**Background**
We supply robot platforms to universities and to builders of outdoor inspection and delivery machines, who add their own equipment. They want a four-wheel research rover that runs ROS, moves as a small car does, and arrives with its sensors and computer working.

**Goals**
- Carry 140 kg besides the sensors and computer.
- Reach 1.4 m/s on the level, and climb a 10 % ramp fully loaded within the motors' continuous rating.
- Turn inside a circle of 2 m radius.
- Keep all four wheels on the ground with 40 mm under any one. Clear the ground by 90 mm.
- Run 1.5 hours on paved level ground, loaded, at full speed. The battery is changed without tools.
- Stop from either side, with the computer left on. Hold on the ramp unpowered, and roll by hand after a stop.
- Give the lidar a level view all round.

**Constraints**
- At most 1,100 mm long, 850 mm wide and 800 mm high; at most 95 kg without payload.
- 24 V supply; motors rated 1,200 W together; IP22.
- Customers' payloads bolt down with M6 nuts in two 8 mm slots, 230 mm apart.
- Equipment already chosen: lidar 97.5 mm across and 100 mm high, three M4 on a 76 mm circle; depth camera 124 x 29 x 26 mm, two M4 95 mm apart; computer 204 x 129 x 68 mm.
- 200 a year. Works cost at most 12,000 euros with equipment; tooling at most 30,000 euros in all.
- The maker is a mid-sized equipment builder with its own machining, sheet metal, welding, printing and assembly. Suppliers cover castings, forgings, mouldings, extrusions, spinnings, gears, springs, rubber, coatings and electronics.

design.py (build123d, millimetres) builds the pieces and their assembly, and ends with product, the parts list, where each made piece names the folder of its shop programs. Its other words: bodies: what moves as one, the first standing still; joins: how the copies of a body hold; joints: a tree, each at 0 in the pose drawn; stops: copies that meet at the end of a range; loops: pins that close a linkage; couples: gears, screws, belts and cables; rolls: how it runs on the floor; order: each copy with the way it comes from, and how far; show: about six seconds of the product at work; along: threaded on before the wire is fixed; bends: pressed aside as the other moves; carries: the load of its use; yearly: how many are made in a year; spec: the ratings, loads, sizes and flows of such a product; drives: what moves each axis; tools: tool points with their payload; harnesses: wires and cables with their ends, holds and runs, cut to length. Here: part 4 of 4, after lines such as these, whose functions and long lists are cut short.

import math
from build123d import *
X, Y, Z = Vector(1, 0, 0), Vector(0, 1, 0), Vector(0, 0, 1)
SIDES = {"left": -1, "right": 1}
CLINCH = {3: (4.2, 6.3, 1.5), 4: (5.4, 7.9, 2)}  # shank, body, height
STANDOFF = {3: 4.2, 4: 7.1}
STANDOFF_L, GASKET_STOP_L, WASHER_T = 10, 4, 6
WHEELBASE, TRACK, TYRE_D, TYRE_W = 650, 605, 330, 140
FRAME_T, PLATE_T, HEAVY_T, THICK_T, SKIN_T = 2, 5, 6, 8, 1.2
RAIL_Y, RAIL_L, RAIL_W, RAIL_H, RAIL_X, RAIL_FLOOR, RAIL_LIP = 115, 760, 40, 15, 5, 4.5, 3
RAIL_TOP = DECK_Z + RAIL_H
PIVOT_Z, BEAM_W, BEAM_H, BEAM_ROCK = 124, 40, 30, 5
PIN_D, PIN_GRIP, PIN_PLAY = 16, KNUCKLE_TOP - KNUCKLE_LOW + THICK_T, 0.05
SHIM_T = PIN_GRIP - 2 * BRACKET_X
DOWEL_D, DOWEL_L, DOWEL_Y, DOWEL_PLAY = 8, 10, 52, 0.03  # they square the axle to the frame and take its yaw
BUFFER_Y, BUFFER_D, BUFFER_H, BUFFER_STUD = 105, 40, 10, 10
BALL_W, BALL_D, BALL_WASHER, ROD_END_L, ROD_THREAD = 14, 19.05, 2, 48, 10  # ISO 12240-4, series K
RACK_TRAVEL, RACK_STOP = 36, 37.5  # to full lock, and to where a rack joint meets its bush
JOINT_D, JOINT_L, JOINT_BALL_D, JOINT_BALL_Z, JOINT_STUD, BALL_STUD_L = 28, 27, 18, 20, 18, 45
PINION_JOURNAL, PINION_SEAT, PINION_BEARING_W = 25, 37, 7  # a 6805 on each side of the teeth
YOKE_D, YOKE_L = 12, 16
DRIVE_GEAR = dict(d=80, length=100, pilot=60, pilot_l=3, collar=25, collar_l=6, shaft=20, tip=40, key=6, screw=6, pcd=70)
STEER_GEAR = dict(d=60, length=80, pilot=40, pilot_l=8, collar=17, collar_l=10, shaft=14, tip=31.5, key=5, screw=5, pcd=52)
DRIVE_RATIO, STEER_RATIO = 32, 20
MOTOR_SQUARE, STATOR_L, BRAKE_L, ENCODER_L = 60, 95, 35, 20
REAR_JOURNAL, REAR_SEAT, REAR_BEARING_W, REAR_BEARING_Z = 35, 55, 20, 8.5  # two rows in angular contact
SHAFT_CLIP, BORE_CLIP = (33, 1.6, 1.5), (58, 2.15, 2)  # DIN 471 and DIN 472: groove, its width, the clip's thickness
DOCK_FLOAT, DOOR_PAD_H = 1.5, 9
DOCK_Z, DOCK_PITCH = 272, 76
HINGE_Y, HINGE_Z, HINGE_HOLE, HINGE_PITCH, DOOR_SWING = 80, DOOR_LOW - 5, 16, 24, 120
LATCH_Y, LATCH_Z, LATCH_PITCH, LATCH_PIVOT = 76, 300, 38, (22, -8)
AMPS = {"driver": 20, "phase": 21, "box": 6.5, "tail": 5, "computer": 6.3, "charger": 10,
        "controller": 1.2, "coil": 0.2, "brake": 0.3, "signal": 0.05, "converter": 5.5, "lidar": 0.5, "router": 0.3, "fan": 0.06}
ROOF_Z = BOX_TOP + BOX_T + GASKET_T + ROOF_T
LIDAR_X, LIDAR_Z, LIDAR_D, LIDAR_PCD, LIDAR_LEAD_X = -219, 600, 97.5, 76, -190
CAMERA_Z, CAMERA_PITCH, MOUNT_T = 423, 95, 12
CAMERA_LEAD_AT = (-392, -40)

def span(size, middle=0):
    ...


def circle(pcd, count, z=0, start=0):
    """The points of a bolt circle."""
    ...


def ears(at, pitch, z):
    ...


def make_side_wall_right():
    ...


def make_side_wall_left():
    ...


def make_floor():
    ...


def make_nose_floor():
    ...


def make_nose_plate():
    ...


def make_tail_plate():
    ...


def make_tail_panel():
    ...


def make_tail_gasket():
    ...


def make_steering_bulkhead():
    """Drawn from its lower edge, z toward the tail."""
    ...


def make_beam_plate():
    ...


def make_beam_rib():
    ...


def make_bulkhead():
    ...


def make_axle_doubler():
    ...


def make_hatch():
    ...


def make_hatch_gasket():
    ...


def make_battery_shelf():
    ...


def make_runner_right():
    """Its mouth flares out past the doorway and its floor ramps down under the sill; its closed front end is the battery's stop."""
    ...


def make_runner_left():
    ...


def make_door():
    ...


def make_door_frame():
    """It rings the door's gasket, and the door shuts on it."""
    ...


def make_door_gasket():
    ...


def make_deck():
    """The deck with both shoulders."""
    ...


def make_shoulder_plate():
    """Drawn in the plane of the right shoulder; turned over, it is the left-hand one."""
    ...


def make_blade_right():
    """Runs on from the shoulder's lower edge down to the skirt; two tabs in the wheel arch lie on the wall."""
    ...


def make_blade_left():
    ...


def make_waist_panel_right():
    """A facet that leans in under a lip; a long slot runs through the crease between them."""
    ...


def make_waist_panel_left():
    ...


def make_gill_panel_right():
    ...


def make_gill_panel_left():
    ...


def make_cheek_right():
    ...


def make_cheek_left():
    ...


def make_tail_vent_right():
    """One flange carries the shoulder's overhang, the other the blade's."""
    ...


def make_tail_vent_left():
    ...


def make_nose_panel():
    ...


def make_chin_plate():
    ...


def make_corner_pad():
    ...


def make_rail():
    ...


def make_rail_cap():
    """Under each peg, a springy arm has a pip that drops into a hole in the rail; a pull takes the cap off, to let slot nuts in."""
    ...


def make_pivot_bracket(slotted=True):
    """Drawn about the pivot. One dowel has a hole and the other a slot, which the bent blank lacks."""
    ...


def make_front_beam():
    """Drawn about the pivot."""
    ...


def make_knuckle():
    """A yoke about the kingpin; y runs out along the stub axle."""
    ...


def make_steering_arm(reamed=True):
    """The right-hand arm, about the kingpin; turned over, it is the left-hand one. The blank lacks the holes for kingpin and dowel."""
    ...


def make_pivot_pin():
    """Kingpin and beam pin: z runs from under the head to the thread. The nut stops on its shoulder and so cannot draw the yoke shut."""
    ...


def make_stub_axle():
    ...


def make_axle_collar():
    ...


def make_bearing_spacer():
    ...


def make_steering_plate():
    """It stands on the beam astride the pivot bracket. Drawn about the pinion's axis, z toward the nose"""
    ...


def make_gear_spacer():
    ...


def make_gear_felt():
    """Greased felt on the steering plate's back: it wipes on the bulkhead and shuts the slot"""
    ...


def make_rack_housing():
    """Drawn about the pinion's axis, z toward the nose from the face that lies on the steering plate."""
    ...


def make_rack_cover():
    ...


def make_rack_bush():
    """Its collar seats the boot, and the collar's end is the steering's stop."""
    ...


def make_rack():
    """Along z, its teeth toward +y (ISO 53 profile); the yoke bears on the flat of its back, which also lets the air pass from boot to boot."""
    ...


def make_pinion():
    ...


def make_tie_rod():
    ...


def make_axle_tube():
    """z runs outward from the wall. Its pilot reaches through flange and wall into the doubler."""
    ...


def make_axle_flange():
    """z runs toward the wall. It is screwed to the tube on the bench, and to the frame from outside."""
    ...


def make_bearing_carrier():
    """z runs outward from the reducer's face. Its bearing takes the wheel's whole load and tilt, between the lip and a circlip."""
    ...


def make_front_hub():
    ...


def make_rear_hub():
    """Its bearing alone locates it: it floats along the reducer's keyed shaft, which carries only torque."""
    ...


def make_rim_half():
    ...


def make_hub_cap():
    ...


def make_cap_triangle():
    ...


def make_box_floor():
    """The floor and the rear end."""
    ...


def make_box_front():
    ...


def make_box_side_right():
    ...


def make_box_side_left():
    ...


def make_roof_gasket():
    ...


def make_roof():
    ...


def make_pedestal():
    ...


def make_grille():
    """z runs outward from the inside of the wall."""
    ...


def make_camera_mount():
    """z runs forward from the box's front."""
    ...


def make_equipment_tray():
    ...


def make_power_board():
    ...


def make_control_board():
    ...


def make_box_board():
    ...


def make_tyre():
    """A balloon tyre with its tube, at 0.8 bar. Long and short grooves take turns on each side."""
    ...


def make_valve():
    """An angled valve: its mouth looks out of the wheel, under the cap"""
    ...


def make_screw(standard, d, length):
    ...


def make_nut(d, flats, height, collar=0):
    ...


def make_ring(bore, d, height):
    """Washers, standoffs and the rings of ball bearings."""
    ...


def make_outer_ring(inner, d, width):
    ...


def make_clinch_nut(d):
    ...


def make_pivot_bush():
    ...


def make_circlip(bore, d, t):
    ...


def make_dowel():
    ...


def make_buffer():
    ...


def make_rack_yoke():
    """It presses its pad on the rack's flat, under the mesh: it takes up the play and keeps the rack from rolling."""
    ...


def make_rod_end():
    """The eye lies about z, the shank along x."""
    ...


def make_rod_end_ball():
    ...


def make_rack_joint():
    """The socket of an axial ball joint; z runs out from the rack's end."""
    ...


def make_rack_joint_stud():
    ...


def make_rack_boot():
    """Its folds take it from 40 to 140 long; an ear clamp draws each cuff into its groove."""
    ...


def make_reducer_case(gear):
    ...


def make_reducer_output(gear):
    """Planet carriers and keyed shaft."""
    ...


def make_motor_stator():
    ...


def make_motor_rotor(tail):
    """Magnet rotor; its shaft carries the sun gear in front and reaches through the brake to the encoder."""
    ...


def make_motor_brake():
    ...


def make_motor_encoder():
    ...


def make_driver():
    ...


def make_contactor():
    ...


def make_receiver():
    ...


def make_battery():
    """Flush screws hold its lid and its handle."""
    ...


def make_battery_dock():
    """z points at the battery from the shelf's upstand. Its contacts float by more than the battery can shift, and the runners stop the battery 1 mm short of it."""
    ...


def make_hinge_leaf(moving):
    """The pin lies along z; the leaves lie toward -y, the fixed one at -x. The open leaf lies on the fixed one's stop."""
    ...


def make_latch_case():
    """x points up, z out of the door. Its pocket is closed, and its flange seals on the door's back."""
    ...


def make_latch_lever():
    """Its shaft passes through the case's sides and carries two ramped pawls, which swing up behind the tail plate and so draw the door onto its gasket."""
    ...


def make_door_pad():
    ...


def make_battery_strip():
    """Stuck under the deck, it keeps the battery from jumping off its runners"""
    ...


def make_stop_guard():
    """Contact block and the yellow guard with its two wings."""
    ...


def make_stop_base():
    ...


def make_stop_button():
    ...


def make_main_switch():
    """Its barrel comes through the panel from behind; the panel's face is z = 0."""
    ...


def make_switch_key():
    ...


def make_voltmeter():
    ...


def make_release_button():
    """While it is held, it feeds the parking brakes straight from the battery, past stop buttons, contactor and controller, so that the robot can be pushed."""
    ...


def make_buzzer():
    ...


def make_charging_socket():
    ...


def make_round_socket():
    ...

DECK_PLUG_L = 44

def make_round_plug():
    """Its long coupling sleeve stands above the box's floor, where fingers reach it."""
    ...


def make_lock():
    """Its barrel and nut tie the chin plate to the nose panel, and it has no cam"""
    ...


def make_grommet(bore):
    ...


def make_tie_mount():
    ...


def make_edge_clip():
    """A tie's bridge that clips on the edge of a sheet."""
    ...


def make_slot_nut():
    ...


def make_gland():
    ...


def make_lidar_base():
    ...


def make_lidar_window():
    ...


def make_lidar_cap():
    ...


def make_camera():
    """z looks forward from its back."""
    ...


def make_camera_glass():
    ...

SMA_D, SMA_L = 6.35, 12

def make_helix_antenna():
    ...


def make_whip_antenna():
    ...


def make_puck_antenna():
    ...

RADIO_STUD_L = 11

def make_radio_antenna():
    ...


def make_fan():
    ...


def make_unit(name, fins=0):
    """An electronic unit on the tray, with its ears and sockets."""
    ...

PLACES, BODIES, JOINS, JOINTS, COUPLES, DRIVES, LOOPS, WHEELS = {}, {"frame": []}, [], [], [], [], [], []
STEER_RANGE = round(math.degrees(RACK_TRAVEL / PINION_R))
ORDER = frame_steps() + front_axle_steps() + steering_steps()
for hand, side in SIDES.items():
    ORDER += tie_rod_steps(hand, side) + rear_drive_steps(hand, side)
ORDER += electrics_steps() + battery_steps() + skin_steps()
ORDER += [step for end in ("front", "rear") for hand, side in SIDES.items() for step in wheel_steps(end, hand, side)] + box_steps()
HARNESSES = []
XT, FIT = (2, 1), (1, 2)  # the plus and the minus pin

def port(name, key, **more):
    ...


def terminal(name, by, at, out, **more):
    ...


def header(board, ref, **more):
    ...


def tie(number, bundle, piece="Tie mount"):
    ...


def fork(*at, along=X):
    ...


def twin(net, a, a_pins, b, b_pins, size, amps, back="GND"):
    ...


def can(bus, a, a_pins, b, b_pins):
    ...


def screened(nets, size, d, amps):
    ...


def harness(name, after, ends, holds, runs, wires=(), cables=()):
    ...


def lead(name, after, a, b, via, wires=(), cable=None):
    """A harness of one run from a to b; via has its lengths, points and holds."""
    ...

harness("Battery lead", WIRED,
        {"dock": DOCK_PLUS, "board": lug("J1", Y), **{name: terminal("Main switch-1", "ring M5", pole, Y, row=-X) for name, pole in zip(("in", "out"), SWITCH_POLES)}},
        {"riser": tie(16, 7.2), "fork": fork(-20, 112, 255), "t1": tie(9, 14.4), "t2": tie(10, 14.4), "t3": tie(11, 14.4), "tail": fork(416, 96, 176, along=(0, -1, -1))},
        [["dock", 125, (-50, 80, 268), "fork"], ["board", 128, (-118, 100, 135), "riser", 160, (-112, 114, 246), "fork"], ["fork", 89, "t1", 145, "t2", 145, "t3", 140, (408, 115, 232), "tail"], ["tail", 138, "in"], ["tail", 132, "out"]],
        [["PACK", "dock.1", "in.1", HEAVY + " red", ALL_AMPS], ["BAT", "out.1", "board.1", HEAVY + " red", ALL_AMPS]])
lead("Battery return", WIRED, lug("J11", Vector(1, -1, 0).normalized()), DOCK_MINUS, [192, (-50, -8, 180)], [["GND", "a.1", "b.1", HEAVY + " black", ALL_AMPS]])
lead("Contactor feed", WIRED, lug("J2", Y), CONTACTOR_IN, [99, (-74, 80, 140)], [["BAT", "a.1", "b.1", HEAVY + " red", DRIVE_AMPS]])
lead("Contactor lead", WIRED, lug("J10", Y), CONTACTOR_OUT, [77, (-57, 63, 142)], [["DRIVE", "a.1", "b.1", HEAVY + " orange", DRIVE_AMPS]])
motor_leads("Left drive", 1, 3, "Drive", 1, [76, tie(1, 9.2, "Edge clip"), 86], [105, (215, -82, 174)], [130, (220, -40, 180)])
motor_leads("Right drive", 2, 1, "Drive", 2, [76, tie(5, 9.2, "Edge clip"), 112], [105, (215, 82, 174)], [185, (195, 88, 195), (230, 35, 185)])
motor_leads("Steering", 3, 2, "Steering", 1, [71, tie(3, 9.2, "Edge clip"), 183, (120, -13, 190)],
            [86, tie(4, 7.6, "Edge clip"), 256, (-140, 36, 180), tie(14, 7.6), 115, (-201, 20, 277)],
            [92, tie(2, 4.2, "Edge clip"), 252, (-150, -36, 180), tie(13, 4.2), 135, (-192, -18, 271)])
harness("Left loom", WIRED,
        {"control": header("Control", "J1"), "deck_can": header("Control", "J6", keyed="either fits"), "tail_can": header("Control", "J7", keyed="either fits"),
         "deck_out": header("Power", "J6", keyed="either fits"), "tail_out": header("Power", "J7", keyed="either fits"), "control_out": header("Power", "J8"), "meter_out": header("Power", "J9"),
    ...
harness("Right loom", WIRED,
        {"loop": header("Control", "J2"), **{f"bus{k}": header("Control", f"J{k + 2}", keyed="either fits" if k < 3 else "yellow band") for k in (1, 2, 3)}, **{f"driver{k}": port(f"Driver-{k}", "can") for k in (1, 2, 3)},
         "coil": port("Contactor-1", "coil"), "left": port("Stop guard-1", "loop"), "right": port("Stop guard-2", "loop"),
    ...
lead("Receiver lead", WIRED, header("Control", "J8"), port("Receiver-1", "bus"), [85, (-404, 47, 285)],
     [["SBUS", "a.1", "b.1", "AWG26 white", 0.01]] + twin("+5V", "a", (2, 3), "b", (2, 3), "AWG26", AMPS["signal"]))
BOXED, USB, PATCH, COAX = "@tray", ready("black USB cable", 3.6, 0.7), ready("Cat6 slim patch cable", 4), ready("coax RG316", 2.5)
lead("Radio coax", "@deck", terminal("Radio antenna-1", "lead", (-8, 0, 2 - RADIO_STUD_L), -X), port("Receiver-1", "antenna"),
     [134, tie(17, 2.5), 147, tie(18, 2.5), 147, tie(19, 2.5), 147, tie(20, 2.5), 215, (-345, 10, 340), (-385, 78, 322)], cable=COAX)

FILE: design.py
harness("Box supply", BOXED, {"plug": terminal("Deck socket-1", "M17 4", (0, 0, DECK_PLUG_L), Z, drawn="Deck plug-1"), "board": header("Box", "J1"), "adapter": port("CAN adapter-1", "can")},
        {"fork": fork(-375, 18, 445)}, [{"via": ["plug", 50, "fork"], "cover": "braid"}, ["fork", 47, "board"], ["fork", 305, (-300, -60, 462), (-195, -135, 448), "adapter"]],
        twin("DECK", "plug", FIT, "board", XT, "AWG16 silicone", AMPS["box"]), [can("USER", "plug", (3, 4), "adapter", FIT)])
lead("Converter supply", BOXED, header("Box", "J2"), port("Converter-1", "in"), [95, (-308, -62, 448)], twin("CONVERTER", "a", XT, "b", XT, "AWG16 silicone", AMPS["converter"]))
lead("Computer supply", BOXED, port("Converter-1", "out"), port("Computer-1", "supply"), [180, (-250, -86, 446)], twin("+19V", "a", FIT, "b", FIT, "AWG18", AMPS["computer"]))
lead("Lidar supply", BOXED, header("Box", "J3", keyed="either fits"), port("Lidar interface-1", "supply"), [70, (-280, -10, 440)], twin("LIDAR", "a", FIT, "b", FIT, "AWG22", AMPS["lidar"]))
lead("Router supply", BOXED, header("Box", "J4", keyed="either fits"), port("Router-1", "supply"), [100, (-312, 48, 445)], twin("ROUTER", "a", FIT, "b", FIT, "AWG22", AMPS["router"]))
harness("Fan lead", BOXED, {"board": header("Box", "J5"), **{f"fan{k}": terminal(f"Fan-{k}", "lead", (-10, -20, 5), Z) for k in (1, 2)}}, {"t1": tie(21, 3)},
        [{"via": ["board", 260, (-260, 45, 432), (-236, 90, 432), (-290, 165, 450), "t1"], "cover": "braid"}, ["t1", 80, "fan1"], ["t1", 170, (-150, 184, 470), "fan2"]],
        twin("FANS", "board", (1, 3), "fan1", FIT, "AWG26", AMPS["fan"]) + twin("FANS", "board", (2, 4), "fan2", FIT, "AWG26", AMPS["fan"]))
for unit, key, socket, cable, via in (
        ("Lidar interface", "lan", "lan1", PATCH, [85]), ("Router", "lan", "lan2", PATCH, [170, (-235, 70, 472)]), ("Inertial unit", "usb", "usb3", USB, [64]),
        ("CAN adapter", "usb", "usb1", USB, [150, (-178, -62, 425), (-188, -85, 460)]), ("Satellite receiver", "usb", "usb4", USB, [150, (-172, 52, 420), (-184, 72, 460)])):
    lead(f"{unit} data", BOXED, port("Computer-1", socket), port(f"{unit}-1", key), via, cable=cable)
lead("Camera cable", BOXED, port("Computer-1", "usb2"), port("Camera-1", "usb"),
     [240, (-200, -35, 448), (-265, -60, 430), tie(22, 3.6), 210, (*CAMERA_LEAD_AT, 376), (-435, -40, 365), (-456, 0, 365)], cable=USB)
lead("GNSS coax", BOXED, port("Satellite receiver-1", "antenna"), terminal("Helix antenna-1", "SMA", (0, 0, -SMA_L), -Z), [200, (-175, 145, 462), (-235, 135, 472)], cable=COAX)
lead("WiFi coax", BOXED, port("Router-1", "wifi", keyed="reverse polarity"), terminal("Whip antenna-1", "SMA", (0, 0, -SMA_L), -Z), [300, (-325, 40, 480), (-310, -70, 480)], cable=COAX)
lead("Cellular coax", "Puck antenna-1", port("Router-1", "cell"), terminal("Puck antenna-1", "lead", (0, 0, -16), -Z), [300, (-225, 105, 490), (-140, 70, 480)], cable=COAX)
lead("Lidar cable", "@lidar", terminal("Lidar base-1", "lead", (LIDAR_LEAD_X - LIDAR_X, 0, -10), -Z), port("Lidar interface-1", "head", fitted_in_place=True),
     [47, {"by": "Gland-1", "at": (LIDAR_LEAD_X, 0, ROOF_Z + 10), "along": Z}, 210, (-185, -45, 480), (-230, -65, 470)],
     cable=screened(("LIDAR", "GND", "TX+", "TX-", "RX+", "RX-"), 0.14, 5, AMPS["lidar"]))

# What each piece is

STEEL, STRONG, SHEET, ALU, ALU_SHEET = "mild steel S235", "structural steel S355", "steel DC01", "aluminium 6061-T6", "aluminium 5052-H32"
BLACK, GLOSS, BRIGHT = "#1d1f20 paint", "#14171f paint", "zinc steel"
MADE = [
    (STEEL, BLACK, ["Side wall left", "Side wall right", "Floor", "Nose floor", "Nose plate", "Tail plate", "Steering bulkhead", "Beam plate", "Beam rib", "Bulkhead", "Axle doubler",
                    "Battery shelf", "Door", "Door frame", "Tail panel", "Pivot bracket"]),
    (STRONG, "#f2f2ee paint", ["Deck", "Blade left", "Blade right"]),
    (STRONG, "#4b5054 paint", ["Waist panel left", "Waist panel right"]),
    (STRONG, BLACK, ["Gill panel left", "Gill panel right", "Cheek left", "Cheek right", "Tail vent left", "Tail vent right", "Nose panel", "Chin plate", "Hatch"]),
    (SHEET, BLACK, ["Rim half"]),
    ("acrylic", "#1b2740 plastic", ["Shoulder plate"]),
    (STRONG, BRIGHT, ["Steering arm"]),
    (STRONG, BLACK, ["Steering plate"]),
    (STEEL, BRIGHT, ["Rack cover"]),
    ("steel C45", BRIGHT, ["Pivot pin", "Stub axle"]),
    ("steel C45", "blackened steel", ["Rack"]),
    ("case-hardening steel 16MnCr5", "blackened steel", ["Pinion"]),
    ("free-cutting steel 11SMnPb30", BRIGHT, ["Axle collar", "Bearing spacer", "Gear spacer", "Tie rod"]),
    ("phosphor bronze", "bronze", ["Rack bush"]),
    (ALU, "black anodised", ["Front beam", "Knuckle", "Rack housing", "Axle flange"]),
    (ALU, "aluminium", ["Front hub", "Rear hub", "Bearing carrier"]),
    ("aluminium 6063-T6", "aluminium", ["Rail"]),
    ("aluminium 6063-T6", "black anodised", ["Axle tube"]),
    (ALU_SHEET, GLOSS, ["Box floor", "Box front", "Box side left", "Box side right", "Roof", "Pedestal", "Hub cap"]),
    (ALU_SHEET, "#b8281e paint", ["Cap triangle"]),
    (ALU_SHEET, "aluminium", ["Equipment tray"]),
    ("acetal (POM)", "black plastic", ["Runner left", "Runner right", "Corner pad"]),
    ("PA12", "black plastic", ["Rail cap", "Grille", "Camera mount"]),
    ("foam", "black rubber", ["Roof gasket", "Hatch gasket", "Door gasket", "Tail gasket"]),  # closed-cell EPDM
    ("felt", "dark grey felt", ["Gear felt"]),
    ("FR4", "green", ["Power board", "Control board", "Box board"]),
]

def bought(name, finish, grams, material, *threads):
    return {"bought": name, "finish": finish, "grams": grams, "material": material, **({"threads": [t for some in threads for t in some]} if threads else {})}


def threads(d, pitch, points, length, male=False):
    """Threads that run from the points along z."""
    return [{"male": male, "d": d, "pitch": pitch, "from": point, "to": Vector(point) + Z * length} for point in points]


def barrel(d, pitch, length, start=0):
    return threads(d, pitch, [(0, 0, start)], length, True)


def gearmotor_pieces(kind, name, gear, case, output):
    pitch = {5: 0.8, 6: 1}[gear["screw"]]
    return {f"{kind} reducer case": bought(name, "steel", case, "steel", threads(gear["screw"], pitch, circle(gear["pcd"], 4, 0, 45), -14)),
            f"{kind} reducer output": bought(name, "steel", output, "steel"),
            f"{kind} motor stator": bought(name, "black paint", 850, "aluminium"), f"{kind} motor rotor": bought(name, "steel", 400, "steel"),
            f"{kind} motor encoder": bought(name, "dark grey plastic", 60, "PA6")}


DRIVE_UNIT = f"servo gearmotor 24 V 400 W, 60 flange, planetary reducer size 80 {DRIVE_RATIO}:1, power-off brake, 1024-line encoder with Hall tracks U, V, W"
STEER_UNIT = f"servo gearmotor 24 V 400 W, 60 flange, planetary reducer size 60 {STEER_RATIO}:1, battery-free multi-turn absolute encoder"
STOP_UNIT, LIDAR_UNIT, CAMERA_UNIT = "emergency stop switch 22 mm, 1 NC 24 V 3 A, latching, with guard", "lidar 16 channels 97.5 x 100, 9-32 V 12 W, IP67", "depth camera 124 x 29 x 26, USB-C 5 V"
SWITCH_UNIT, HINGE_UNIT, LATCH_UNIT = "battery key switch 48 V 100 A", f"step hinge 40 x 42 with a stop at {DOOR_SWING} degrees", "sealed flush lever latch 76 x 46"
ROD_END_UNIT, JOINT_UNIT, REAR_BEARING = "rod end M10 male, ISO 12240-4 series K", "axial ball joint M12 / M10, ball 18", "sealed double-row angular contact ball bearing 35BD219, 35 x 55 x 20"
# Cap screws are class 10.9, zinc flake coated; every screw without a locknut goes in with thread locker, which also seals it
STAINLESS = {"material": "stainless steel", "finish": "stainless steel"}
SCREWS = {"Button": "ISO7380", "Cap": "ISO4762", "Countersunk": "ISO10642", "Tapping": "TAPPING"}
PIECES = {
    **{name: {"folder": name.lower().replace(" ", "_"), "material": material, "finish": finish} for material, finish, names in MADE for name in names},
    **{name: {"bought": f"{SCREWS[name.split()[0]]} {name.split()[-1]}", **({"material": "steel", "finish": BRIGHT} if "Cap" in name else STAINLESS)} for name in PLACES if " screw " in name},
    **{f"Clinch nut M{d}": {"bought": f"CLINCH M{d}"} for d in CLINCH},
    **{name: {"bought": name.replace("Standoff", "STANDOFF")} for name in PLACES if "Standoff" in name},
    "Clinch stud M4": {"bought": f"STUD M4x{STANDOFF_L}"},
    **{f"Locknut M{d}": {"bought": f"ISO10511 M{d}"} for d in (3, 4, 6, 10, 12)},
    "Thin nut M10": {"bought": "ISO4035 M10"}, "Washer M10": bought("hardened washer 10.5 x 20 x 2, 300 HV", BRIGHT, 3.6, "steel"),
    "Dowel": {"bought": f"ISO2338 {DOWEL_D}x{DOWEL_L}"}, "Pin washer": bought("hardened washer 16.2 x 24 x 2", BRIGHT, 4, "steel"),
    "Washer M12": bought("hardened thick washer 13 x 24 x 6", BRIGHT, 15, "steel"), "Door pad": {"bought": f"FOOT 16x{DOOR_PAD_H}"},
    "Gland": {"bought": "GLAND M16", "finish": "black plastic"}, "Gland nut": bought("gland locknut M16 x 1.5", "black plastic", 2, "PA6", threads(16, 1.5, [(0, 0, 0)], 5)),
    **{f"Bearing {number} {race} ring": {"bought": f"BEARING {number}"} for number in (6203, 6805) for race in ("inner", "outer")},
    "Bearing 35BD219 inner ring": bought(REAR_BEARING, "steel", 60, "steel"), "Bearing 35BD219 outer ring": bought(REAR_BEARING, "steel", 90, "steel"),
    "Shaft circlip": {**bought("circlip DIN 471 35 x 1.5", "blackened steel", 4, "spring steel"), "flexible": True},
    "Bore circlip": {**bought("inverted-lug circlip JV 55 x 2, for a DIN 472 groove", "blackened steel", 8, "spring steel"), "flexible": True},
    "Pivot bush": bought("flanged plain bush 16 x 18 x 12, PTFE-lined bronze", "bronze", 7, "bronze"),
    "Buffer": bought("rubber buffer 40 x 10, 70 Shore A, with M10 stud", "black rubber", 38, "rubber", barrel(BUFFER_STUD, 1.5, -BUFFER_STUD)),
    "Rod end": bought(ROD_END_UNIT, BRIGHT, 42, "steel", [{"male": True, "d": ROD_THREAD, "pitch": 1.5, "from": (19, 0, 0), "to": (ROD_END_L, 0, 0)}]),
    "Rod end ball": bought(ROD_END_UNIT, "steel", 16, "steel"),
    "Rack joint": bought(JOINT_UNIT, "blackened steel", 110, "steel", barrel(12, 1.75, -JOINT_STUD)),
    "Rack joint stud": bought(JOINT_UNIT, "blackened steel", 46, "steel", barrel(ROD_THREAD, 1.5, 18 - BALL_STUD_L, BALL_STUD_L)),
    "Rack yoke": bought("thrust screw M12 x 16 with bronze pad and locking patch", "blackened steel", 11, "steel", barrel(YOKE_D, 1.75, YOKE_L - 3)),
    "Rack boot": bought("steering rack bellows 27 / 27, 40 to 140 long, with two ear clamps", "black rubber", 32, "rubber"),
    "Tyre": bought("pneumatic tyre 13 x 5.50-6 with tube", "#3a3b3c rubber", 2300, "rubber"),
    "Valve": bought("angled tyre valve TR87 with cap", "black rubber", 5, "rubber"),
    **gearmotor_pieces("Drive", DRIVE_UNIT, DRIVE_GEAR, 1400, 1000), "Drive motor brake": bought(DRIVE_UNIT, "black paint", 400, "steel"),
    **gearmotor_pieces("Steering", STEER_UNIT, STEER_GEAR, 700, 400),
    "Driver": bought("servo driver 24 V 25 A (60 A peak), CAN, safe-torque-off input", "dark grey paint", 350, "aluminium"),
    "Contactor": bought("contactor 100 A, coil 24 V 0.2 A", "black plastic", 250, "PA6"),
    "Receiver": bought("radio receiver 2.4 GHz 5 V, S.BUS", "black plastic", 15, "ABS"),
    "Battery": bought("LiFePO4 battery pack 24 V 30 Ah with BMS protection, thermistor, 80 A main fuse and 15 A charging fuse", "#2a2b2d paint", 8000, "steel"),
    "Battery dock": bought("blind-mate battery socket 100 A with floating contacts and charging pins", "black plastic", 70, "PA6", threads(4, 0.7, ears((0, 0), DOCK_PITCH, 0), 10)),
    "Hinge fixed leaf": bought(HINGE_UNIT, "stainless steel", 16, "stainless steel"), "Hinge moving leaf": bought(HINGE_UNIT, "stainless steel", 14, "stainless steel"),
    "Latch case": bought(LATCH_UNIT, "black paint", 50, "zinc", threads(4, 0.7, [(0, y, -FRAME_T) for y in span(LATCH_PITCH)], -6)),
    "Latch lever": bought(LATCH_UNIT, "black paint", 35, "zinc"),
    "Stop base": bought(STOP_UNIT, "black plastic", 15, "PA6"), "Stop guard": bought(STOP_UNIT, "#e8b814 plastic", 50, "PA6"), "Stop button": bought(STOP_UNIT, "#c0281e plastic", 12, "PA6"),
    "Main switch": bought(SWITCH_UNIT, "nickel", 110, "zinc", barrel(20, 1, 8, -FRAME_T)), "Switch key": bought(SWITCH_UNIT, "nickel", 15, "brass"),
    "Release button": bought("push button switch, 1 NO 24 V 3 A", "nickel", 18, "brass", barrel(20, 1, -18)),
    "Buzzer": bought("panel buzzer 5 V 0.05 A", "dark grey plastic", 10, "ABS", barrel(20, 1, -18)),
    "Voltmeter": bought("panel voltmeter 8-48 V", "black plastic", 25, "ABS", barrel(20, 1, -18)),
    "Charging socket": bought("charging socket with lid, 2 pins 24 V 15 A", "dark grey plastic", 22, "PA6", barrel(20, 1, -12)),
    "Deck socket": bought("round socket, 4 pins 24 V 15 A", "nickel", 22, "zinc", barrel(20, 1, -12), barrel(20, 1, 7, 5)),
    "Tail socket": bought("round socket, 4 pins 24 V 15 A, for the tail", "nickel", 22, "zinc", barrel(20, 1, -12)),
    "Deck plug": bought("round plug with long coupling sleeve, 4 pins 24 V 15 A", "nickel", 30, "zinc", threads(20, 1, [(0, 0, 5)], 7)),
    "Panel nut": bought("panel nut M20 x 1", "nickel", 5, "brass", threads(20, 1, [(0, 0, 0)], 4)),
    "Lock": bought("key lock barrel M20 x 1", "chrome", 45, "zinc", barrel(20, 1, -18)),
    "Grommet": bought("rubber grommet for a 40 hole", "black rubber", 4, "rubber"),
    "Wall grommet": bought("rubber membrane grommet for a 40 hole, bore 10", "black rubber", 6, "rubber"),
    "Tie mount": bought("adhesive cable tie mount 20 x 20", "white plastic", 1, "PA6"),
    "Edge clip": bought("edge clip for cable ties, 1-3 mm sheet", "black plastic", 1, "PA6"),
    "Battery strip": bought("self-adhesive EPDM sponge strip 20 x 20 x 300", "black rubber", 25, "foam"),
    "Slot nut": bought("slot nut M6, slot 8", BRIGHT, 14, "steel", threads(6, 1, [(0, 0, 2)], -8)),
    "Lidar base": bought(LIDAR_UNIT, "aluminium", 380, "aluminium", threads(4, 0.7, circle(LIDAR_PCD, 3, 0, 60), 8)),
    "Lidar window": bought(LIDAR_UNIT, "#0b0a0c plastic", 520, "PC"), "Lidar cap": bought(LIDAR_UNIT, "aluminium", 100, "aluminium"),
    "Camera": bought(CAMERA_UNIT, "aluminium", 105, "aluminium", threads(4, 0.7, ears((0, 0), CAMERA_PITCH, 0), 6)), "Camera glass": bought(CAMERA_UNIT, "#12b4ea plastic", 8, "PC"),
    "Helix antenna": bought("helical GNSS antenna, SMA bulkhead", "black plastic", 25, "ABS", barrel(SMA_D, 0.706, -SMA_L)),
    "Whip antenna": bought("hinged WiFi antenna, SMA bulkhead", "black plastic", 12, "ABS", barrel(SMA_D, 0.706, -SMA_L)),
    "Antenna nut": bought("SMA nut 1/4-36", "brass", 0.4, "brass", threads(SMA_D, 0.706, [(0, 0, 0)], 2)),
    "Puck antenna": bought("cellular dome antenna 100 x 43", "#10161e plastic", 200, "ASA", barrel(20, 1, -16)),
    "Radio antenna": bought("low-profile 2.4 GHz antenna 33 x 7, M16 stud, with coax lead", "black plastic", 18, "ASA", barrel(16, 1.5, -RADIO_STUD_L)),
    "Fan": bought("fan 40 x 10, 24 V 1.5 W", "black plastic", 15, "PBT"),
    "Computer": bought("fanless computer 204 x 129 x 68, 19 V 120 W", "dark grey paint", 1600, "aluminium"),
    "Router": bought("industrial 4G router 9-30 V 7 W", "#27406a paint", 280, "aluminium"),
    "Lidar interface": bought("lidar interface box 9-32 V", "aluminium", 80, "aluminium"),
    "Converter": bought("DC converter 24 V to 19 V 150 W", "aluminium", 220, "aluminium"),
    "Satellite receiver": bought("RTK GNSS receiver, USB 5 V", "#b8281e paint", 50, "aluminium"),
    "Inertial unit": bought("inertial unit with magnetometer, USB 5 V", "black plastic", 25, "ABS"),
    "CAN adapter": bought("USB CAN adapter 5 V", "black plastic", 30, "ABS"),
}


def copies(piece, part):
    return [place * part for place in PLACES[piece]]


if __name__ == "__main__":
    assembly = Compound(children=[
        *copies("Side wall left", make_side_wall_left()),  # Side wall left
        *copies("Side wall right", make_side_wall_right()),  # Side wall right
        *copies("Floor", make_floor()),  # Floor
        *copies("Nose floor", make_nose_floor()),  # Nose floor
        *copies("Nose plate", make_nose_plate()),  # Nose plate
        *copies("Tail plate", make_tail_plate()),  # Tail plate
        *copies("Steering bulkhead", make_steering_bulkhead()),  # Steering bulkhead
        *copies("Beam plate", make_beam_plate()),  # Beam plate
        *copies("Beam rib", make_beam_rib()),  # Beam rib
        *copies("Bulkhead", make_bulkhead()),  # Bulkhead
        *copies("Axle doubler", make_axle_doubler()),  # Axle doubler
        *copies("Battery shelf", make_battery_shelf()),  # Battery shelf
        *copies("Door", make_door()),  # Door
        *copies("Door frame", make_door_frame()),  # Door frame
        *copies("Tail panel", make_tail_panel()),  # Tail panel
        *copies("Pivot bracket", make_pivot_bracket()),  # Pivot bracket
        *copies("Deck", make_deck()),  # Deck
        *copies("Blade left", make_blade_left()),  # Blade left
        *copies("Blade right", make_blade_right()),  # Blade right
        *copies("Waist panel left", make_waist_panel_left()),  # Waist panel left
        *copies("Waist panel right", make_waist_panel_right()),  # Waist panel right
        *copies("Gill panel left", make_gill_panel_left()),  # Gill panel left
        *copies("Gill panel right", make_gill_panel_right()),  # Gill panel right
        *copies("Cheek left", make_cheek_left()),  # Cheek left
        *copies("Cheek right", make_cheek_right()),  # Cheek right
        *copies("Tail vent left", make_tail_vent_left()),  # Tail vent left
        *copies("Tail vent right", make_tail_vent_right()),  # Tail vent right
        *copies("Nose panel", make_nose_panel()),  # Nose panel
        *copies("Chin plate", make_chin_plate()),  # Chin plate
        *copies("Hatch", make_hatch()),  # Hatch
        *copies("Rim half", make_rim_half()),  # Rim half
        *copies("Shoulder plate", make_shoulder_plate()),  # Shoulder plate
        *copies("Steering arm", make_steering_arm()),  # Steering arm
        *copies("Steering plate", make_steering_plate()),  # Steering plate
        *copies("Rack cover", make_rack_cover()),  # Rack cover
        *copies("Pivot pin", make_pivot_pin()),  # Pivot pin
        *copies("Stub axle", make_stub_axle()),  # Stub axle
        *copies("Rack", make_rack()),  # Rack
        *copies("Pinion", make_pinion()),  # Pinion
        *copies("Axle collar", make_axle_collar()),  # Axle collar
        *copies("Bearing spacer", make_bearing_spacer()),  # Bearing spacer
        *copies("Gear spacer", make_gear_spacer()),  # Gear spacer
        *copies("Tie rod", make_tie_rod()),  # Tie rod
        *copies("Rack bush", make_rack_bush()),  # Rack bush
        *copies("Front beam", make_front_beam()),  # Front beam
        *copies("Knuckle", make_knuckle()),  # Knuckle
        *copies("Rack housing", make_rack_housing()),  # Rack housing
        *copies("Front hub", make_front_hub()),  # Front hub
        *copies("Rear hub", make_rear_hub()),  # Rear hub
        *copies("Bearing carrier", make_bearing_carrier()),  # Bearing carrier
        *copies("Rail", make_rail()),  # Rail
        *copies("Axle tube", make_axle_tube()),  # Axle tube
        *copies("Axle flange", make_axle_flange()),  # Axle flange
        *copies("Box floor", make_box_floor()),  # Box floor
        *copies("Box front", make_box_front()),  # Box front
        *copies("Box side left", make_box_side_left()),  # Box side left
        *copies("Box side right", make_box_side_right()),  # Box side right
        *copies("Roof", make_roof()),  # Roof
        *copies("Pedestal", make_pedestal()),  # Pedestal
        *copies("Hub cap", make_hub_cap()),  # Hub cap
        *copies("Cap triangle", make_cap_triangle()),  # Cap triangle
        *copies("Equipment tray", make_equipment_tray()),  # Equipment tray
        *copies("Runner left", make_runner_left()),  # Runner left
        *copies("Runner right", make_runner_right()),  # Runner right
        *copies("Corner pad", make_corner_pad()),  # Corner pad
        *copies("Rail cap", make_rail_cap()),  # Rail cap
        *copies("Grille", make_grille()),  # Grille
        *copies("Camera mount", make_camera_mount()),  # Camera mount
        *copies("Roof gasket", make_roof_gasket()),  # Roof gasket
        *copies("Hatch gasket", make_hatch_gasket()),  # Hatch gasket
        *copies("Door gasket", make_door_gasket()),  # Door gasket
        *copies("Tail gasket", make_tail_gasket()),  # Tail gasket
        *copies("Gear felt", make_gear_felt()),  # Gear felt
        *copies("Power board", make_power_board()),  # Power board
        *copies("Control board", make_control_board()),  # Control board
        *copies("Box board", make_box_board()),  # Box board
        *copies("Countersunk screw M5x16", make_screw("ISO10642", 5, 16)),  # Countersunk screw M5x16
        *copies("Countersunk screw M8x25", make_screw("ISO10642", 8, 25)),  # Countersunk screw M8x25
        *copies("Cap screw M6x55", make_screw("ISO4762", 6, 55)),  # Cap screw M6x55
        *copies("Cap screw M6x20", make_screw("ISO4762", 6, 20)),  # Cap screw M6x20
        *copies("Cap screw M6x12", make_screw("ISO4762", 6, 12)),  # Cap screw M6x12
        *copies("Cap screw M8x20", make_screw("ISO4762", 8, 20)),  # Cap screw M8x20
        *copies("Cap screw M10x40", make_screw("ISO4762", 10, 40)),  # Cap screw M10x40
        *copies("Cap screw M6x35", make_screw("ISO4762", 6, 35)),  # Cap screw M6x35
        *copies("Cap screw M8x25", make_screw("ISO4762", 8, 25)),  # Cap screw M8x25
        *copies("Button screw M3x8", make_screw("ISO7380", 3, 8)),  # Button screw M3x8
        *copies("Button screw M4x8", make_screw("ISO7380", 4, 8)),  # Button screw M4x8
        *copies("Button screw M4x10", make_screw("ISO7380", 4, 10)),  # Button screw M4x10
        *copies("Button screw M4x20", make_screw("ISO7380", 4, 20)),  # Button screw M4x20
        *copies("Button screw M4x6", make_screw("ISO7380", 4, 6)),  # Button screw M4x6
        *copies("Button screw M6x12", make_screw("ISO7380", 6, 12)),  # Button screw M6x12
        *copies("Button screw M8x16", make_screw("ISO7380", 8, 16)),  # Button screw M8x16
        *copies("Button screw M3x12", make_screw("ISO7380", 3, 12)),  # Button screw M3x12
        *copies("Tapping screw 2.9x16", make_screw("TAPPING", 2.9, 16)),  # Tapping screw 2.9x16
        *copies("Button screw M3x10", make_screw("ISO7380", 3, 10)),  # Button screw M3x10
        *copies("Cap screw M4x12", make_screw("ISO4762", 4, 12)),  # Cap screw M4x12
        *copies("Clinch nut M3", make_clinch_nut(3)),  # Clinch nut M3
        *copies("Clinch nut M4", make_clinch_nut(4)),  # Clinch nut M4
        *copies("Standoff M3x10", make_ring(3, STANDOFF[3], STANDOFF_L)),  # Standoff M3x10
        *copies("Standoff M4x10", make_ring(4, STANDOFF[4], STANDOFF_L)),  # Standoff M4x10
        *copies("Standoff M4x4", make_ring(4, STANDOFF[4], GASKET_STOP_L)),  # Standoff M4x4
        *copies("Clinch stud M4", make_ring(0, 4, STANDOFF_L)),  # Clinch stud M4
        *copies("Locknut M3", make_nut(3, 5.5, 2.4, 1.6)),  # Locknut M3
        *copies("Locknut M4", make_nut(4, 7, 3.2, 1.8)),  # Locknut M4
        *copies("Locknut M6", make_nut(6, 10, 5.2, 1.8)),  # Locknut M6
        *copies("Locknut M10", make_nut(10, 16, 8.4, 3)),  # Locknut M10
        *copies("Locknut M12", make_nut(12, 18, 10.8, 3.6)),  # Locknut M12
        *copies("Thin nut M10", make_nut(10, 16, 5)),  # Thin nut M10
        *copies("Washer M10", make_ring(10.5, 20, BALL_WASHER)),  # Washer M10
        *copies("Pin washer", make_ring(PIN_D + 0.2, 24, SHIM_T)),  # Pin washer
        *copies("Dowel", make_dowel()),  # Dowel
        *copies("Washer M12", make_ring(13, 24, WASHER_T)),  # Washer M12
        *copies("Door pad", make_door_pad()),  # Door pad
        *copies("Gland", make_gland()),  # Gland
        *copies("Gland nut", make_nut(16, 22, 5)),  # Gland nut
        *copies("Bearing 6203 inner ring", make_ring(17, 24.4, 12)),  # Bearing 6203 inner ring
        *copies("Bearing 6203 outer ring", make_outer_ring(24.4, 40, 12)),  # Bearing 6203 outer ring
        *copies("Bearing 6805 inner ring", make_ring(PINION_JOURNAL, 28.8, PINION_BEARING_W)),  # Bearing 6805 inner ring
        *copies("Bearing 6805 outer ring", make_outer_ring(28.8, PINION_SEAT, PINION_BEARING_W)),  # Bearing 6805 outer ring
        *copies("Bearing 35BD219 inner ring", make_ring(REAR_JOURNAL, 41.5, REAR_BEARING_W)),  # Bearing 35BD219 inner ring
        *copies("Bearing 35BD219 outer ring", make_outer_ring(41.5, REAR_SEAT, REAR_BEARING_W)),  # Bearing 35BD219 outer ring
        *copies("Shaft circlip", make_circlip(SHAFT_CLIP[0], 40, SHAFT_CLIP[2])),  # Shaft circlip
        *copies("Bore circlip", make_circlip(48, BORE_CLIP[0], BORE_CLIP[2])),  # Bore circlip
        *copies("Pivot bush", make_pivot_bush()),  # Pivot bush
        *copies("Buffer", make_buffer()),  # Buffer
        *copies("Rod end", make_rod_end()),  # Rod end
        *copies("Rod end ball", make_rod_end_ball()),  # Rod end ball
        *copies("Rack joint", make_rack_joint()),  # Rack joint
        *copies("Rack joint stud", make_rack_joint_stud()),  # Rack joint stud
        *copies("Rack yoke", make_rack_yoke()),  # Rack yoke
        *copies("Rack boot", make_rack_boot()),  # Rack boot
        *copies("Tyre", make_tyre()),  # Tyre
        *copies("Valve", make_valve()),  # Valve
        *copies("Drive reducer case", make_reducer_case(DRIVE_GEAR)),  # Drive reducer case
        *copies("Drive reducer output", make_reducer_output(DRIVE_GEAR)),  # Drive reducer output
        *copies("Drive motor stator", make_motor_stator()),  # Drive motor stator
        *copies("Drive motor rotor", make_motor_rotor(BRAKE_L + 10)),  # Drive motor rotor
        *copies("Drive motor encoder", make_motor_encoder()),  # Drive motor encoder
        *copies("Drive motor brake", make_motor_brake()),  # Drive motor brake
        *copies("Steering reducer case", make_reducer_case(STEER_GEAR)),  # Steering reducer case
        *copies("Steering reducer output", make_reducer_output(STEER_GEAR)),  # Steering reducer output
        *copies("Steering motor stator", make_motor_stator()),  # Steering motor stator
        *copies("Steering motor rotor", make_motor_rotor(10)),  # Steering motor rotor
        *copies("Steering motor encoder", make_motor_encoder()),  # Steering motor encoder
        *copies("Driver", make_driver()),  # Driver
        *copies("Contactor", make_contactor()),  # Contactor
        *copies("Receiver", make_receiver()),  # Receiver
        *copies("Battery", make_battery()),  # Battery
        *copies("Battery dock", make_battery_dock()),  # Battery dock
        *copies("Hinge fixed leaf", make_hinge_leaf(False)),  # Hinge fixed leaf
        *copies("Hinge moving leaf", make_hinge_leaf(True)),  # Hinge moving leaf
        *copies("Latch case", make_latch_case()),  # Latch case
        *copies("Latch lever", make_latch_lever()),  # Latch lever
        *copies("Stop base", make_stop_base()),  # Stop base
        *copies("Stop guard", make_stop_guard()),  # Stop guard
        *copies("Stop button", make_stop_button()),  # Stop button
        *copies("Main switch", make_main_switch()),  # Main switch
        *copies("Switch key", make_switch_key()),  # Switch key
        *copies("Release button", make_release_button()),  # Release button
        *copies("Buzzer", make_buzzer()),  # Buzzer
        *copies("Voltmeter", make_voltmeter()),  # Voltmeter
        *copies("Charging socket", make_charging_socket()),  # Charging socket
        *copies("Deck socket", make_round_socket()),  # Deck socket
        *copies("Tail socket", make_round_socket()),  # Tail socket
        *copies("Deck plug", make_round_plug()),  # Deck plug
        *copies("Panel nut", make_nut(20, 24, 4)),  # Panel nut
        *copies("Lock", make_lock()),  # Lock
        *copies("Grommet", make_grommet(32)),  # Grommet
        *copies("Wall grommet", make_grommet(10)),  # Wall grommet
        *copies("Tie mount", make_tie_mount()),  # Tie mount
        *copies("Edge clip", make_edge_clip()),  # Edge clip
        *copies("Battery strip", make_battery_strip()),  # Battery strip
        *copies("Slot nut", make_slot_nut()),  # Slot nut
        *copies("Lidar base", make_lidar_base()),  # Lidar base
        *copies("Lidar window", make_lidar_window()),  # Lidar window
        *copies("Lidar cap", make_lidar_cap()),  # Lidar cap
        *copies("Camera", make_camera()),  # Camera
        *copies("Camera glass", make_camera_glass()),  # Camera glass
        *copies("Helix antenna", make_helix_antenna()),  # Helix antenna
        *copies("Whip antenna", make_whip_antenna()),  # Whip antenna
        *copies("Antenna nut", make_nut(SMA_D, 8, 2)),  # Antenna nut
        *copies("Puck antenna", make_puck_antenna()),  # Puck antenna
        *copies("Radio antenna", make_radio_antenna()),  # Radio antenna
        *copies("Fan", make_fan()),  # Fan
        *copies("Computer", make_unit("Computer", fins=18)),  # Computer
        *copies("Router", make_unit("Router")),  # Router
        *copies("Lidar interface", make_unit("Lidar interface")),  # Lidar interface
        *copies("Converter", make_unit("Converter")),  # Converter
        *copies("Satellite receiver", make_unit("Satellite receiver")),  # Satellite receiver
        *copies("Inertial unit", make_unit("Inertial unit")),  # Inertial unit
        *copies("CAN adapter", make_unit("CAN adapter")),  # CAN adapter
    ])

product = {
    "name": "Four-wheel ROS research rover",
    "yearly": 200,
    "pieces": PIECES,
    "bodies": BODIES,
    "joins": JOINS,
    "joints": JOINTS,
    "loops": LOOPS,
    "couples": COUPLES,
    "drives": DRIVES,
    "stops": [*[{"joint": "beam", "at": side * BEAM_ROCK, "between": ["Front beam-1", f"Buffer-{k}"]} for k, side in enumerate(SIDES.values(), 1)],
              *[{"joint": "rack", "at": -side * RACK_STOP, "between": [f"Rack joint-{k}", f"Rack bush-{k}"]} for k, side in enumerate(SIDES.values(), 1)],
              {"joint": "door", "at": DOOR_SWING, "between": ["Hinge moving leaf-1", "Hinge fixed leaf-1"]},
              {"joint": "battery", "at": 0, "between": ["Battery-1", "Runner left-1"]}],
    "bends": [[f"Rack boot-{k}", f"{piece}-{n}"] for k in (1, 2) for piece, n in (("Rack joint", k), ("Tie rod", k), ("Thin nut M10", 2 * k - 1))],
    "rolls": {"along": -X, "wheels": WHEELS},
    "tools": [{"on": "Rail-1", "at": (RAIL_X, 0, RAIL_TOP), "payload_kg": 140}],
    "carries": [{"on": ["Rail-1", "Rail-2"], "newtons": 1400}],
    "harnesses": HARNESSES,
    "order": ORDER,
    "show": [{"move": {"roll": roll, "steering": lock * STEER_RANGE, "beam": 0}, "seconds": seconds} for roll, lock, seconds in ((500, 0, 1.5), (650, 1, 1), (850, -1, 1.8), (1000, 0, 1), (1300, 0, 1))],
    "spec": {"grams": 75000, "size": [WHEELBASE + TYRE_D, TRACK + TYRE_W, 701], "volts": 24, "watts": 1200, "ip": 22},  # base 65 kg, box 10 kg
}
